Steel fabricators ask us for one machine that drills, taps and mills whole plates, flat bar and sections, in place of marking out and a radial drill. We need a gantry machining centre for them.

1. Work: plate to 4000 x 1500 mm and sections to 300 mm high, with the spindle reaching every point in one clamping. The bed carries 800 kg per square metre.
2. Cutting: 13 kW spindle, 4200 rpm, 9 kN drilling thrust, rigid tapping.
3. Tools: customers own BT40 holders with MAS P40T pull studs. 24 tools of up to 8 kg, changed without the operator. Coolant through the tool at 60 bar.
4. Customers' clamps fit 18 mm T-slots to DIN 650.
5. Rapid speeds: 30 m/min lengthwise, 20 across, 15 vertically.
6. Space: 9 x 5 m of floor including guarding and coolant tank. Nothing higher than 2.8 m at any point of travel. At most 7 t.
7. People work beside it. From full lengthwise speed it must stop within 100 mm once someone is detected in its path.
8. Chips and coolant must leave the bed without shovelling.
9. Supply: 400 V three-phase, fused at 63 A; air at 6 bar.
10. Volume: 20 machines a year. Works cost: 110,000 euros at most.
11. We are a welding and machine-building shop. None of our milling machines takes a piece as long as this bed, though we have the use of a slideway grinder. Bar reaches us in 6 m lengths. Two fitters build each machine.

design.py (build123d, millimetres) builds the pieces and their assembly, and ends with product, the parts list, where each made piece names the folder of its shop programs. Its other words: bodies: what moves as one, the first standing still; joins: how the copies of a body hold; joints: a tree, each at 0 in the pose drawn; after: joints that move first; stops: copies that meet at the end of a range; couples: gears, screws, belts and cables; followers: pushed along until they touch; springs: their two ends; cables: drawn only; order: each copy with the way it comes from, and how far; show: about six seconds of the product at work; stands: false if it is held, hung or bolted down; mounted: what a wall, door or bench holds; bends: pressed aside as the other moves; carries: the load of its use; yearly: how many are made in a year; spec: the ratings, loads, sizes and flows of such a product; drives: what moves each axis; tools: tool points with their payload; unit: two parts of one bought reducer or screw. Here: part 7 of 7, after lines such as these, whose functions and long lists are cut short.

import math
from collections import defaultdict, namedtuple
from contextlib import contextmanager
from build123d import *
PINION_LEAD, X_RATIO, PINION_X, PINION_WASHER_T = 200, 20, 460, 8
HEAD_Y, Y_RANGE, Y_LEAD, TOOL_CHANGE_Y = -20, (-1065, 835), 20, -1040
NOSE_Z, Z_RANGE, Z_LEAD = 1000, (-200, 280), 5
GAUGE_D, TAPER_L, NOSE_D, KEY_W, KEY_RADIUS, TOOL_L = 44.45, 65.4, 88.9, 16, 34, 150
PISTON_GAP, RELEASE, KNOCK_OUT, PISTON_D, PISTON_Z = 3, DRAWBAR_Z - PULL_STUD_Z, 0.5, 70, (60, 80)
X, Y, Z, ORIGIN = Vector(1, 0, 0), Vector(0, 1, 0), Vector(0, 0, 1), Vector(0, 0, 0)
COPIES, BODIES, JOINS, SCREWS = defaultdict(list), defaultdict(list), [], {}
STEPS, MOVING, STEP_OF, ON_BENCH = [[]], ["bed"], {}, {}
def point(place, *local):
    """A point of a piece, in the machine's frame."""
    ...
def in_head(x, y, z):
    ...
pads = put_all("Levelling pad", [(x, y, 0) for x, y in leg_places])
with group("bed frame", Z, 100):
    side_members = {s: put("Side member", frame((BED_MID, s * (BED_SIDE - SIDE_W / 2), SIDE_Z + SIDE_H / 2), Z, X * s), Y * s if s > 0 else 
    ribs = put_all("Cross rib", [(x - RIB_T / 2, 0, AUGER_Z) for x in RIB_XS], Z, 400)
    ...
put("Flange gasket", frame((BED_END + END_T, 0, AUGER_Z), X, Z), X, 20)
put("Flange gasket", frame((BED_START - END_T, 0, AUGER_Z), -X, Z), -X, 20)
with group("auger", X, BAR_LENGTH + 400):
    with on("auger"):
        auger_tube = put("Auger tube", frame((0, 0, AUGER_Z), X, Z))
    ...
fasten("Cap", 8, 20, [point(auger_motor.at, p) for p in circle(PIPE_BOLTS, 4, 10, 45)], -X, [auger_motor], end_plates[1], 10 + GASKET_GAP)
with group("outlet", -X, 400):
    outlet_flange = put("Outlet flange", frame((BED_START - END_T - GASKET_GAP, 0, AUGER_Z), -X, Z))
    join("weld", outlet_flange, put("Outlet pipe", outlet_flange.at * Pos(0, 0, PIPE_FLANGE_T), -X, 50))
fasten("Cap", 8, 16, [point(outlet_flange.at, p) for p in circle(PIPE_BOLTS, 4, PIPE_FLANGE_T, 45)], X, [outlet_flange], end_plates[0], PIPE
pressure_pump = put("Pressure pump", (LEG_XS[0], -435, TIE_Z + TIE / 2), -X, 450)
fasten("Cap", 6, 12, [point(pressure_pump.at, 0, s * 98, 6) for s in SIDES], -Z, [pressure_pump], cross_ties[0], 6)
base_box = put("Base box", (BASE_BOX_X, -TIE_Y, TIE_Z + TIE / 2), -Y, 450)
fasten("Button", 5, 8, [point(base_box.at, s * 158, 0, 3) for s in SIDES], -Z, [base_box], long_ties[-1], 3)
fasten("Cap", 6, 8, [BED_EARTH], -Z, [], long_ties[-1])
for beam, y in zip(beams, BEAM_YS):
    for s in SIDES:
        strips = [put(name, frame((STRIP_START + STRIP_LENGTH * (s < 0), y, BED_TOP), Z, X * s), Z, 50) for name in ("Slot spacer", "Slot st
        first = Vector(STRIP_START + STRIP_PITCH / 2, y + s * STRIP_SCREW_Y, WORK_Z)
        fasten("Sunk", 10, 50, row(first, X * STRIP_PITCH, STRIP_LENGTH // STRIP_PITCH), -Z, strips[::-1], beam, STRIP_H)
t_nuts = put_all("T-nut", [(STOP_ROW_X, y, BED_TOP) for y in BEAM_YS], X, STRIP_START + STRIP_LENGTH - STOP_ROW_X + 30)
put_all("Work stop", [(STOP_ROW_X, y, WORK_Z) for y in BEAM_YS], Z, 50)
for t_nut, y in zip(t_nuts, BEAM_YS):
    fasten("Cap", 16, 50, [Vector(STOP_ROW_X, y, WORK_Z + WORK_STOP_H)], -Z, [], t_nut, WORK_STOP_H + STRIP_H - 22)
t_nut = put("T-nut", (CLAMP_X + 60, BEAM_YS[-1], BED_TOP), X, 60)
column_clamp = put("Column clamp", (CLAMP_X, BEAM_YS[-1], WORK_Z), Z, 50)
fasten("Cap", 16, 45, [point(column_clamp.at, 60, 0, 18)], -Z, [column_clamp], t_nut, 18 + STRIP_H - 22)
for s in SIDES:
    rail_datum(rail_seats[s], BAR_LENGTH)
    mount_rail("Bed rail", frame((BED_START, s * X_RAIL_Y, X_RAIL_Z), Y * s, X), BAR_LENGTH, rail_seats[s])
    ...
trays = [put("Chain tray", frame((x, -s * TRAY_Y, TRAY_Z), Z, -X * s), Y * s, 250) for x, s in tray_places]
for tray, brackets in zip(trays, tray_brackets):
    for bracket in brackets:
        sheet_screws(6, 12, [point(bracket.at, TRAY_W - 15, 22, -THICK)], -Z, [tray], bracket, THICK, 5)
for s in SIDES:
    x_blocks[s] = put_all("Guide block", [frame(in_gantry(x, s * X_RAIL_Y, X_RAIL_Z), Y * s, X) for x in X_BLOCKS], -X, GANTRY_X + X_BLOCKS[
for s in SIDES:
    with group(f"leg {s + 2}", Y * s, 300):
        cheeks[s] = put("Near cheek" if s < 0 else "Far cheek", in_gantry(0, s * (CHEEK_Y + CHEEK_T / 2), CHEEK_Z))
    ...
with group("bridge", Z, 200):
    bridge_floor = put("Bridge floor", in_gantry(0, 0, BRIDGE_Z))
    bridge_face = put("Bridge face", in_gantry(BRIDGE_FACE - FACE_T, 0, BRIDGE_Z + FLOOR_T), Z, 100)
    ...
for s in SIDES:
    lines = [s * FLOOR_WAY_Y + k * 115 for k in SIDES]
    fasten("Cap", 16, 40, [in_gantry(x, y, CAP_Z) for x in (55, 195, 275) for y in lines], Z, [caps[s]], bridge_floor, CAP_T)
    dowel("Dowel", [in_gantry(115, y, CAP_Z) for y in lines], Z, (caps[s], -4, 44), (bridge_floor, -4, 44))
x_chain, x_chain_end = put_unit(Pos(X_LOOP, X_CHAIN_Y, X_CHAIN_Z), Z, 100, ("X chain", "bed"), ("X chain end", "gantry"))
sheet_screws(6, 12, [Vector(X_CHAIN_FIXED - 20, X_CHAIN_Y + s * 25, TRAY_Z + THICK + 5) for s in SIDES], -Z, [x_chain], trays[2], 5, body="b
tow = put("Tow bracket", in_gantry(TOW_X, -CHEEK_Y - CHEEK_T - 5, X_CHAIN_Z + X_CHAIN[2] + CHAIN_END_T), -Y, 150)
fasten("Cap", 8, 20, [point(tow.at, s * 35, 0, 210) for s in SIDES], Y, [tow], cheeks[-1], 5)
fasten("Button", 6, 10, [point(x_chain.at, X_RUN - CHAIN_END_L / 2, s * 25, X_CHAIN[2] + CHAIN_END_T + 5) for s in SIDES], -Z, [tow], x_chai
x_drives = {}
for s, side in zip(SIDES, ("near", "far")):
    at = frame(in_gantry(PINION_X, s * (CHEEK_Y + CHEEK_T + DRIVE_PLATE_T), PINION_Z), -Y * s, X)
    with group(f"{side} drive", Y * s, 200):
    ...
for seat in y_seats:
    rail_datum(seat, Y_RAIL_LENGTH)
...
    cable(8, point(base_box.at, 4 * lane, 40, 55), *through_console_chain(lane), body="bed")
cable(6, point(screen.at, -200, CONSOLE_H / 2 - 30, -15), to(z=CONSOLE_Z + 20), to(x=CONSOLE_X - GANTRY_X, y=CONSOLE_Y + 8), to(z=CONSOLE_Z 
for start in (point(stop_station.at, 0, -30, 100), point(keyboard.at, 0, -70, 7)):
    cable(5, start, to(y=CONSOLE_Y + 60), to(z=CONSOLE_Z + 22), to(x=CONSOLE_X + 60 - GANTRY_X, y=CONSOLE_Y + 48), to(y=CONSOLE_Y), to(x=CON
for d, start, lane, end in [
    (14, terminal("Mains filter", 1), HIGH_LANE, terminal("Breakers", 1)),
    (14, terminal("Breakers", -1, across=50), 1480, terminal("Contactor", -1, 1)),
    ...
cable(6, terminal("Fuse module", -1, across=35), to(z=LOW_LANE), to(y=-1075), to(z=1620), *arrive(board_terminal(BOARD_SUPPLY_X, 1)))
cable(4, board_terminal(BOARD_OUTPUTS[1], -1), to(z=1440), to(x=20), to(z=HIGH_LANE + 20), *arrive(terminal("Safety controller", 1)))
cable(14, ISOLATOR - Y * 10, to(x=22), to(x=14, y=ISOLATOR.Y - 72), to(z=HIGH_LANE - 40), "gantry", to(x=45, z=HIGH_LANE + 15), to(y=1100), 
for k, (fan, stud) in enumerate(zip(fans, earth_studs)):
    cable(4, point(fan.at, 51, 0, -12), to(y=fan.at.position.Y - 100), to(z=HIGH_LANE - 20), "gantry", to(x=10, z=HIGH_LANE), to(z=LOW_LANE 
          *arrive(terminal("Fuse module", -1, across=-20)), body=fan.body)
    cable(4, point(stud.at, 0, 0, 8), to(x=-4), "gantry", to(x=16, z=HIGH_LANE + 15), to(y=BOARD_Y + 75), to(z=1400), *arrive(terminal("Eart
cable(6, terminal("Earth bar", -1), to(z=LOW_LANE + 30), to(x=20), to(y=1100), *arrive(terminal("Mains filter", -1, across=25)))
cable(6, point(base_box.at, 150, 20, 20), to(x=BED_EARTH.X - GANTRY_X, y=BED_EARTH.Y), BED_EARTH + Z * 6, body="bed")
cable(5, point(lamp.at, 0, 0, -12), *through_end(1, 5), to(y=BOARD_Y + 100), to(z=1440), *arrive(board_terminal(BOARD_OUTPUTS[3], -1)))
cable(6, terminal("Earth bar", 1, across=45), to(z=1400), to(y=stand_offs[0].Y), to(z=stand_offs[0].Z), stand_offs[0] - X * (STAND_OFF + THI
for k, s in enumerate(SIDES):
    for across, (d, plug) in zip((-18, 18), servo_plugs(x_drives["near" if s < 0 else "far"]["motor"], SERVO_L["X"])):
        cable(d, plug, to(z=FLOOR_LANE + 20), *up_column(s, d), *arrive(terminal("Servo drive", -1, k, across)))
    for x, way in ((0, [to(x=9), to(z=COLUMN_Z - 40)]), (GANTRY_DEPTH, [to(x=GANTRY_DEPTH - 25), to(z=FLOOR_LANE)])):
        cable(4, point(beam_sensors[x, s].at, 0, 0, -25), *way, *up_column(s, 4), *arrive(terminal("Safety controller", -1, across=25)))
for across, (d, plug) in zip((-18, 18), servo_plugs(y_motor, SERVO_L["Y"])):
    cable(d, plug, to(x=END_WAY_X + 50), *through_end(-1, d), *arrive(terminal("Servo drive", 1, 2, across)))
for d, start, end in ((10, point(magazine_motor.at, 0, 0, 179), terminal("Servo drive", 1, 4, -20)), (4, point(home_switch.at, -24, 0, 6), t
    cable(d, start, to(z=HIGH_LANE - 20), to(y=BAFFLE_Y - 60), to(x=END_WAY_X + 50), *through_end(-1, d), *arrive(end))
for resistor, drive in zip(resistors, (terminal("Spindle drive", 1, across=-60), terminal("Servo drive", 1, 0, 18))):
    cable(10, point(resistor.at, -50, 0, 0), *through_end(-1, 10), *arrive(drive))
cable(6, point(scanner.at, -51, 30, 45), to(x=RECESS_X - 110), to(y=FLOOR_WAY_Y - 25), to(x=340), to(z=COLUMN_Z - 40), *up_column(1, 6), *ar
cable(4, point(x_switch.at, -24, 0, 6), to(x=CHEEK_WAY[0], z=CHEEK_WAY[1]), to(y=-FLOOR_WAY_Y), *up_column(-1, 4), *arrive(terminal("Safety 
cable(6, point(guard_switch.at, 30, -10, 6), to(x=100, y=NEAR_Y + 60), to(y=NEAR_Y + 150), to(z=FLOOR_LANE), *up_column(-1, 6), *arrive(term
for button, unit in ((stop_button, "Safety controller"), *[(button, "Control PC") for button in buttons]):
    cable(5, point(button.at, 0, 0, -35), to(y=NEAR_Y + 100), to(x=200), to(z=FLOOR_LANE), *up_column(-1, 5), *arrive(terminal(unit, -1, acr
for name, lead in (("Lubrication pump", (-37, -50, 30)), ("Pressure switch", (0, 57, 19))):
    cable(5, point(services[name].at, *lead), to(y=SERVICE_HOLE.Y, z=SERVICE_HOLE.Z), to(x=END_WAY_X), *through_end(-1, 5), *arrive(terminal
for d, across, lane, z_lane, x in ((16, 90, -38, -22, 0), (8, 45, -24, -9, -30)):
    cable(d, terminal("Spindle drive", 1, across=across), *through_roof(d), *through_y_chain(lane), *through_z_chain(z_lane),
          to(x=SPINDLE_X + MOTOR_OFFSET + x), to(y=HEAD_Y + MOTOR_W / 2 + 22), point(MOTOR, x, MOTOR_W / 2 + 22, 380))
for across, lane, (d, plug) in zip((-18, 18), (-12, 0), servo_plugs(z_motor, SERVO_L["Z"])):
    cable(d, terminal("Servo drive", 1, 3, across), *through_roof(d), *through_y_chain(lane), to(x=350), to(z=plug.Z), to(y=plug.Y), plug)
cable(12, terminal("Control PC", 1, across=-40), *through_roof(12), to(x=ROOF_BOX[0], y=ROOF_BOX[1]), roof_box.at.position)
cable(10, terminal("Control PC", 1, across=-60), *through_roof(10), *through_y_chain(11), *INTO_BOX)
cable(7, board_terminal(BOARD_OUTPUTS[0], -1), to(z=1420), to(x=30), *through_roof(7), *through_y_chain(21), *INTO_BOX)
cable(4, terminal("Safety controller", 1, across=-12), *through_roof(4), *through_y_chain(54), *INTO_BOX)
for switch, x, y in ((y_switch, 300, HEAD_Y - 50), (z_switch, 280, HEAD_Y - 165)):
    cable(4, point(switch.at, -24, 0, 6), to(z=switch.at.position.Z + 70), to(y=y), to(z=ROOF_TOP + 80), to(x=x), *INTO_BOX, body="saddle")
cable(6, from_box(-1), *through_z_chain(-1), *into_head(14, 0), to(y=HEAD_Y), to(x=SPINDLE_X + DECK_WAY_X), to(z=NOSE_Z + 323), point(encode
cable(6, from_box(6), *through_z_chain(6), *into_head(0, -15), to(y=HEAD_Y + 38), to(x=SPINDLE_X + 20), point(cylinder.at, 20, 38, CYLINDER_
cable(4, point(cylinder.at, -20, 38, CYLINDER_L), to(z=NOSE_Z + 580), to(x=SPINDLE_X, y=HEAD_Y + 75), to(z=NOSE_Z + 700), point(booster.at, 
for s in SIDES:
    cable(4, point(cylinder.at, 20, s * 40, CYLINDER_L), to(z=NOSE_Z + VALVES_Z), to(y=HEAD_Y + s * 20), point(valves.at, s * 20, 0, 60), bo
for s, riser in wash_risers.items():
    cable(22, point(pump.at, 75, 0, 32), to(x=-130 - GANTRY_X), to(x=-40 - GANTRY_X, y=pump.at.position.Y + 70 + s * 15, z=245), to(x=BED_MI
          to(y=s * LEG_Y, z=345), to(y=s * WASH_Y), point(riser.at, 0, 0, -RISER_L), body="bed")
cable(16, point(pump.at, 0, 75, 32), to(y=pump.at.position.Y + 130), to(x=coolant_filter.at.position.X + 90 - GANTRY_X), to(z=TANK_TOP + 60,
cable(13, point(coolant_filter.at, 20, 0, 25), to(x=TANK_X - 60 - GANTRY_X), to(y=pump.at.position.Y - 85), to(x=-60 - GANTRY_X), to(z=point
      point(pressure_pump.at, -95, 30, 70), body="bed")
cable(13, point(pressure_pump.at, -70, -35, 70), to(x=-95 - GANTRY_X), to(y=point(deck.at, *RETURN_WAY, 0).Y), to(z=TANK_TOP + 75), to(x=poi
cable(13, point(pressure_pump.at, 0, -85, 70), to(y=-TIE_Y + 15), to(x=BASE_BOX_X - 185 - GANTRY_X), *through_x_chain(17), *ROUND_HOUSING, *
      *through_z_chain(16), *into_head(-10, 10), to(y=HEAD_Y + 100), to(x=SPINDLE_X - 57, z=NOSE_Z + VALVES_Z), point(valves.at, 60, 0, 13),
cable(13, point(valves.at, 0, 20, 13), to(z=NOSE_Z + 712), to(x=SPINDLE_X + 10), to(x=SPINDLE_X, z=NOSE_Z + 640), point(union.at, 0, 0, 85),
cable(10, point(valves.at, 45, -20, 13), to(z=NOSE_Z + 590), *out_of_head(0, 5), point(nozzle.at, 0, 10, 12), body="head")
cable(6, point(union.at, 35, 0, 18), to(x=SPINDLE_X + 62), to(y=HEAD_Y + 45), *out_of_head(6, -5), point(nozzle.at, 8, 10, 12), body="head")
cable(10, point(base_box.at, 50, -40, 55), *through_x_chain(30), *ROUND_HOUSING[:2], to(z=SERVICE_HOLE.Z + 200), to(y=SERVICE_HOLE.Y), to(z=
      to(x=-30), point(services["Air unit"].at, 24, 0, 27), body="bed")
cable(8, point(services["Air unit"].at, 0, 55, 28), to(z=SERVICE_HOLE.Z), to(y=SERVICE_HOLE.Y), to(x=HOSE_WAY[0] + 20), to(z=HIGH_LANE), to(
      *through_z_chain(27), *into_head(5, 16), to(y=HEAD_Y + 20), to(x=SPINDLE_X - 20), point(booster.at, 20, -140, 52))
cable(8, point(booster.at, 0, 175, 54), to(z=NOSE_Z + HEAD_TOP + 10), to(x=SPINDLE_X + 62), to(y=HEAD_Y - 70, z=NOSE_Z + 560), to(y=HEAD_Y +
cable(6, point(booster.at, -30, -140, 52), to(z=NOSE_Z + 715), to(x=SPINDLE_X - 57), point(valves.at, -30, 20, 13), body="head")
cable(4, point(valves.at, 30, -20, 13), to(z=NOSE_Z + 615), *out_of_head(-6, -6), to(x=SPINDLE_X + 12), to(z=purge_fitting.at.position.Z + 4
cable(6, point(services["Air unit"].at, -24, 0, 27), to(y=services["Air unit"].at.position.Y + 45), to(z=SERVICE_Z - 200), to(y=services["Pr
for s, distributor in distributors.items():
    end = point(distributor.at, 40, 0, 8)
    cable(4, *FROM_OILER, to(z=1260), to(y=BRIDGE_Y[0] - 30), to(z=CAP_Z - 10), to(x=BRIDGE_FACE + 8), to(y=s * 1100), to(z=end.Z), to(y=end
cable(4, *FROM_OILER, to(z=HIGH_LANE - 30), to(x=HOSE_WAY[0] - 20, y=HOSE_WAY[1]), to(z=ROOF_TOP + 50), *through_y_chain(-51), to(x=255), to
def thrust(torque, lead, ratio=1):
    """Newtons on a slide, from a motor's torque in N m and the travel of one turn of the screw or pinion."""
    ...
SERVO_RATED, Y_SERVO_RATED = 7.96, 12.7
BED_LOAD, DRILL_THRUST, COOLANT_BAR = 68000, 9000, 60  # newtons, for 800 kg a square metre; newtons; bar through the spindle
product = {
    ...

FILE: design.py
    # X has a servo on each leg, synchronised in the control; its rating is that of the two together, though only one is named
    # The peaks are the drives' torque limits, set to what reducers, couplings and stops bear.
    "drives": [
        {"joint": "X", "by": [x_drives["near"]["motor"].name, x_drives["near"]["shaft"].name],
         "rated": 2 * thrust(SERVO_RATED, PINION_LEAD, X_RATIO), "peak": 2 * thrust(1.6 * SERVO_RATED, PINION_LEAD, X_RATIO), "speed": 500},
        {"joint": "Y", "by": [y_motor.name, y_shaft.name], "rated": thrust(Y_SERVO_RATED, Y_LEAD), "peak": thrust(2 * Y_SERVO_RATED, Y_LEAD), "speed": 333},
        {"joint": "Z", "by": [z_motor.name, z_shaft.name], "rated": thrust(SERVO_RATED, Z_LEAD), "peak": thrust(1.5 * SERVO_RATED, Z_LEAD), "speed": 250, "brake": True},
        {"joint": "spindle", "by": [spindle_motor.name, spindle_rotor.name], "rated": 113, "peak": 165, "speed": 25200},
        {"joint": "magazine", "by": [magazine_motor.name, magazine_flange.name], "rated": 55, "peak": 130, "speed": 90},
        {"joint": "auger", "by": [auger_motor.name, auger_shaft.name], "rated": 150, "peak": 250, "speed": 84},
        {"joint": "release", "by": [cylinder.name, piston.name], "rated": 15000, "peak": 15000, "speed": 40},
        {"joint": "guard bolt", "by": [guard_switch.name, guard_bolt.name], "rated": 5, "peak": 10, "speed": 100},
    ],
    "tools": [{"on": spindle_tool.name, "at": list(in_head(0, 0, -TOOL_L)), "payload_kg": 8}],
    "bends": [[curtains[1].name, column_clamp.name], [fork_springs[0].name, spindle_tool.name]],
    # Supply rails
    #   400 V 3-phase 50 A: base box, 4G10 through the X chain, isolator, mains filter, 50 A breaker, two contactors in series, branch breakers.
    #   400 V 40 A: branch breaker, 4G10, spindle drive.
    #   400 V 16 A: branch breaker, 4G2.5 to each of the five servo drives.
    #   400 V 6 A: branch breaker, three motor starters, 12G1.5 back through the X chain to the base box, for the two pumps and the auger.
    #   Earth: by the mains cable to the earth bar; a wire of its own to the beam, the bed and a stud on each door; a core to every motor and resistor.
    #   24 V 20 A: 4 A breaker ahead of the contactors, power supply, fuse module. Its channels: PC; safety controller, with its sensors and the console;
    #     the drives' control and the Z brake; motor starters; interface board; fans, of which the outer two blow in and the inner two out.
    # Motors, each with its encoder on a screened cable to the same drive. EtherCAT runs from the PC through the servo drives to the spindle drive.
    #   X near, X far, Y: servo drives 1 to 3, 12 A (28 peak), 4G2.5; the X pair down through the columns, Y through the cabinet's end.
    #   Z: servo drive 4, 4G2.5 through the Y chain, with a pair from that drive's two-channel safe brake control to the brake (24 V 0.9 A).
    #   Magazine: servo drive 5, hybrid cable down its post. Spindle: spindle drive, 32 A (48 peak), 4G6 with a pair for its fan, through the Y and Z chains.
    #   The spindle drive and servo drive 1, which shares its DC link with the others, each have a braking resistor on the roof.
    # Safety controller. Inputs: the stop buttons on the console and by the window door, both light barriers, the laser scanner, the door's interlock,
    #   the X overtravel switch, and each drive's standstill signal. Each drive has a safety lead of its own.
    #   Any input starts a stop of category 1: the drives brake at their peak torque into the resistors. X stands after 40 mm (18 to react, 22 to brake),
    #   160 short of whoever broke the beam. At standstill, or after 1.5 s, the Z brake closes, torque goes off and both contactors drop.
    #   If the mains fail, the drives brake the same way on their DC link. Only at standstill does it draw the door's bolt and pass on the tool release.
    # Console: a safety and 24 V line, and a Cat 6 line for video and USB, each through the console's chain, the base box and the X chain.
    # PC inputs: three proximity switches, spindle encoder, cylinder switches, two buttons, air pressure, oil level.
    # Interface board outputs: 1 flood valve, 2 tool release valve, which also pilots the air blast, 3 through-tool valve, 4 signal lamp.
    "cables": CABLES,
    "order": STEPS[0],
    "show": [
        {"move": {"X": -1200, "Y": 600, "spindle": 720, "auger": 180}, "seconds": 1.2},
        {"move": {"Z": -115, "spindle": 2160, "auger": 300}, "seconds": 0.7},
        {"move": {"Z": 200, "spindle": 2880, "magazine": 90}, "seconds": 0.6},
        {"move": {"X": 1500, "Y": -600, "spindle": 3600, "auger": 540, "console": 900}, "seconds": 1.6},
        {"move": {"Z": -115, "spindle": 5040, "magazine": 0}, "seconds": 0.7},
        {"move": {"Z": 0, "spindle": 5400}, "seconds": 0.4},
        {"move": {"X": 0, "Y": TOOL_CHANGE_Y, "auger": 720, "console": 0}, "seconds": 1.2},
        {"move": {"release": PISTON_GAP + RELEASE}, "seconds": 0.3},
    ],
    # The bed and the railing are anchored to the floor by the builder's bolts, which aren't drawn; the tank stands free on its six feet.
    "stands": False,
    "mounted": [copy.name for copy in pads + COPIES["Base flange"]],
    "carries": [{"on": [strip.name for strip in COPIES["Slot strip"]], "newtons": BED_LOAD}],
    "spec": {
        "grams": 6000000,
        "volts": 400,
        "watts": 25000,
        "loads": [
            {"on": spindle_tool.name, "newtons": DRILL_THRUST, "way": list(Z), "at": list(in_head(0, 0, -TOOL_L))},
            {"in": drawbar.name, "bar": COOLANT_BAR},
        ],
        "flows": [{"of": "coolant", "bar": COOLANT_BAR, "in": list(point(union.at, 0, 0, 80)), "out": list(in_head(0, 0, 5 - TOOL_L)), "bore": 4}],
    },
}
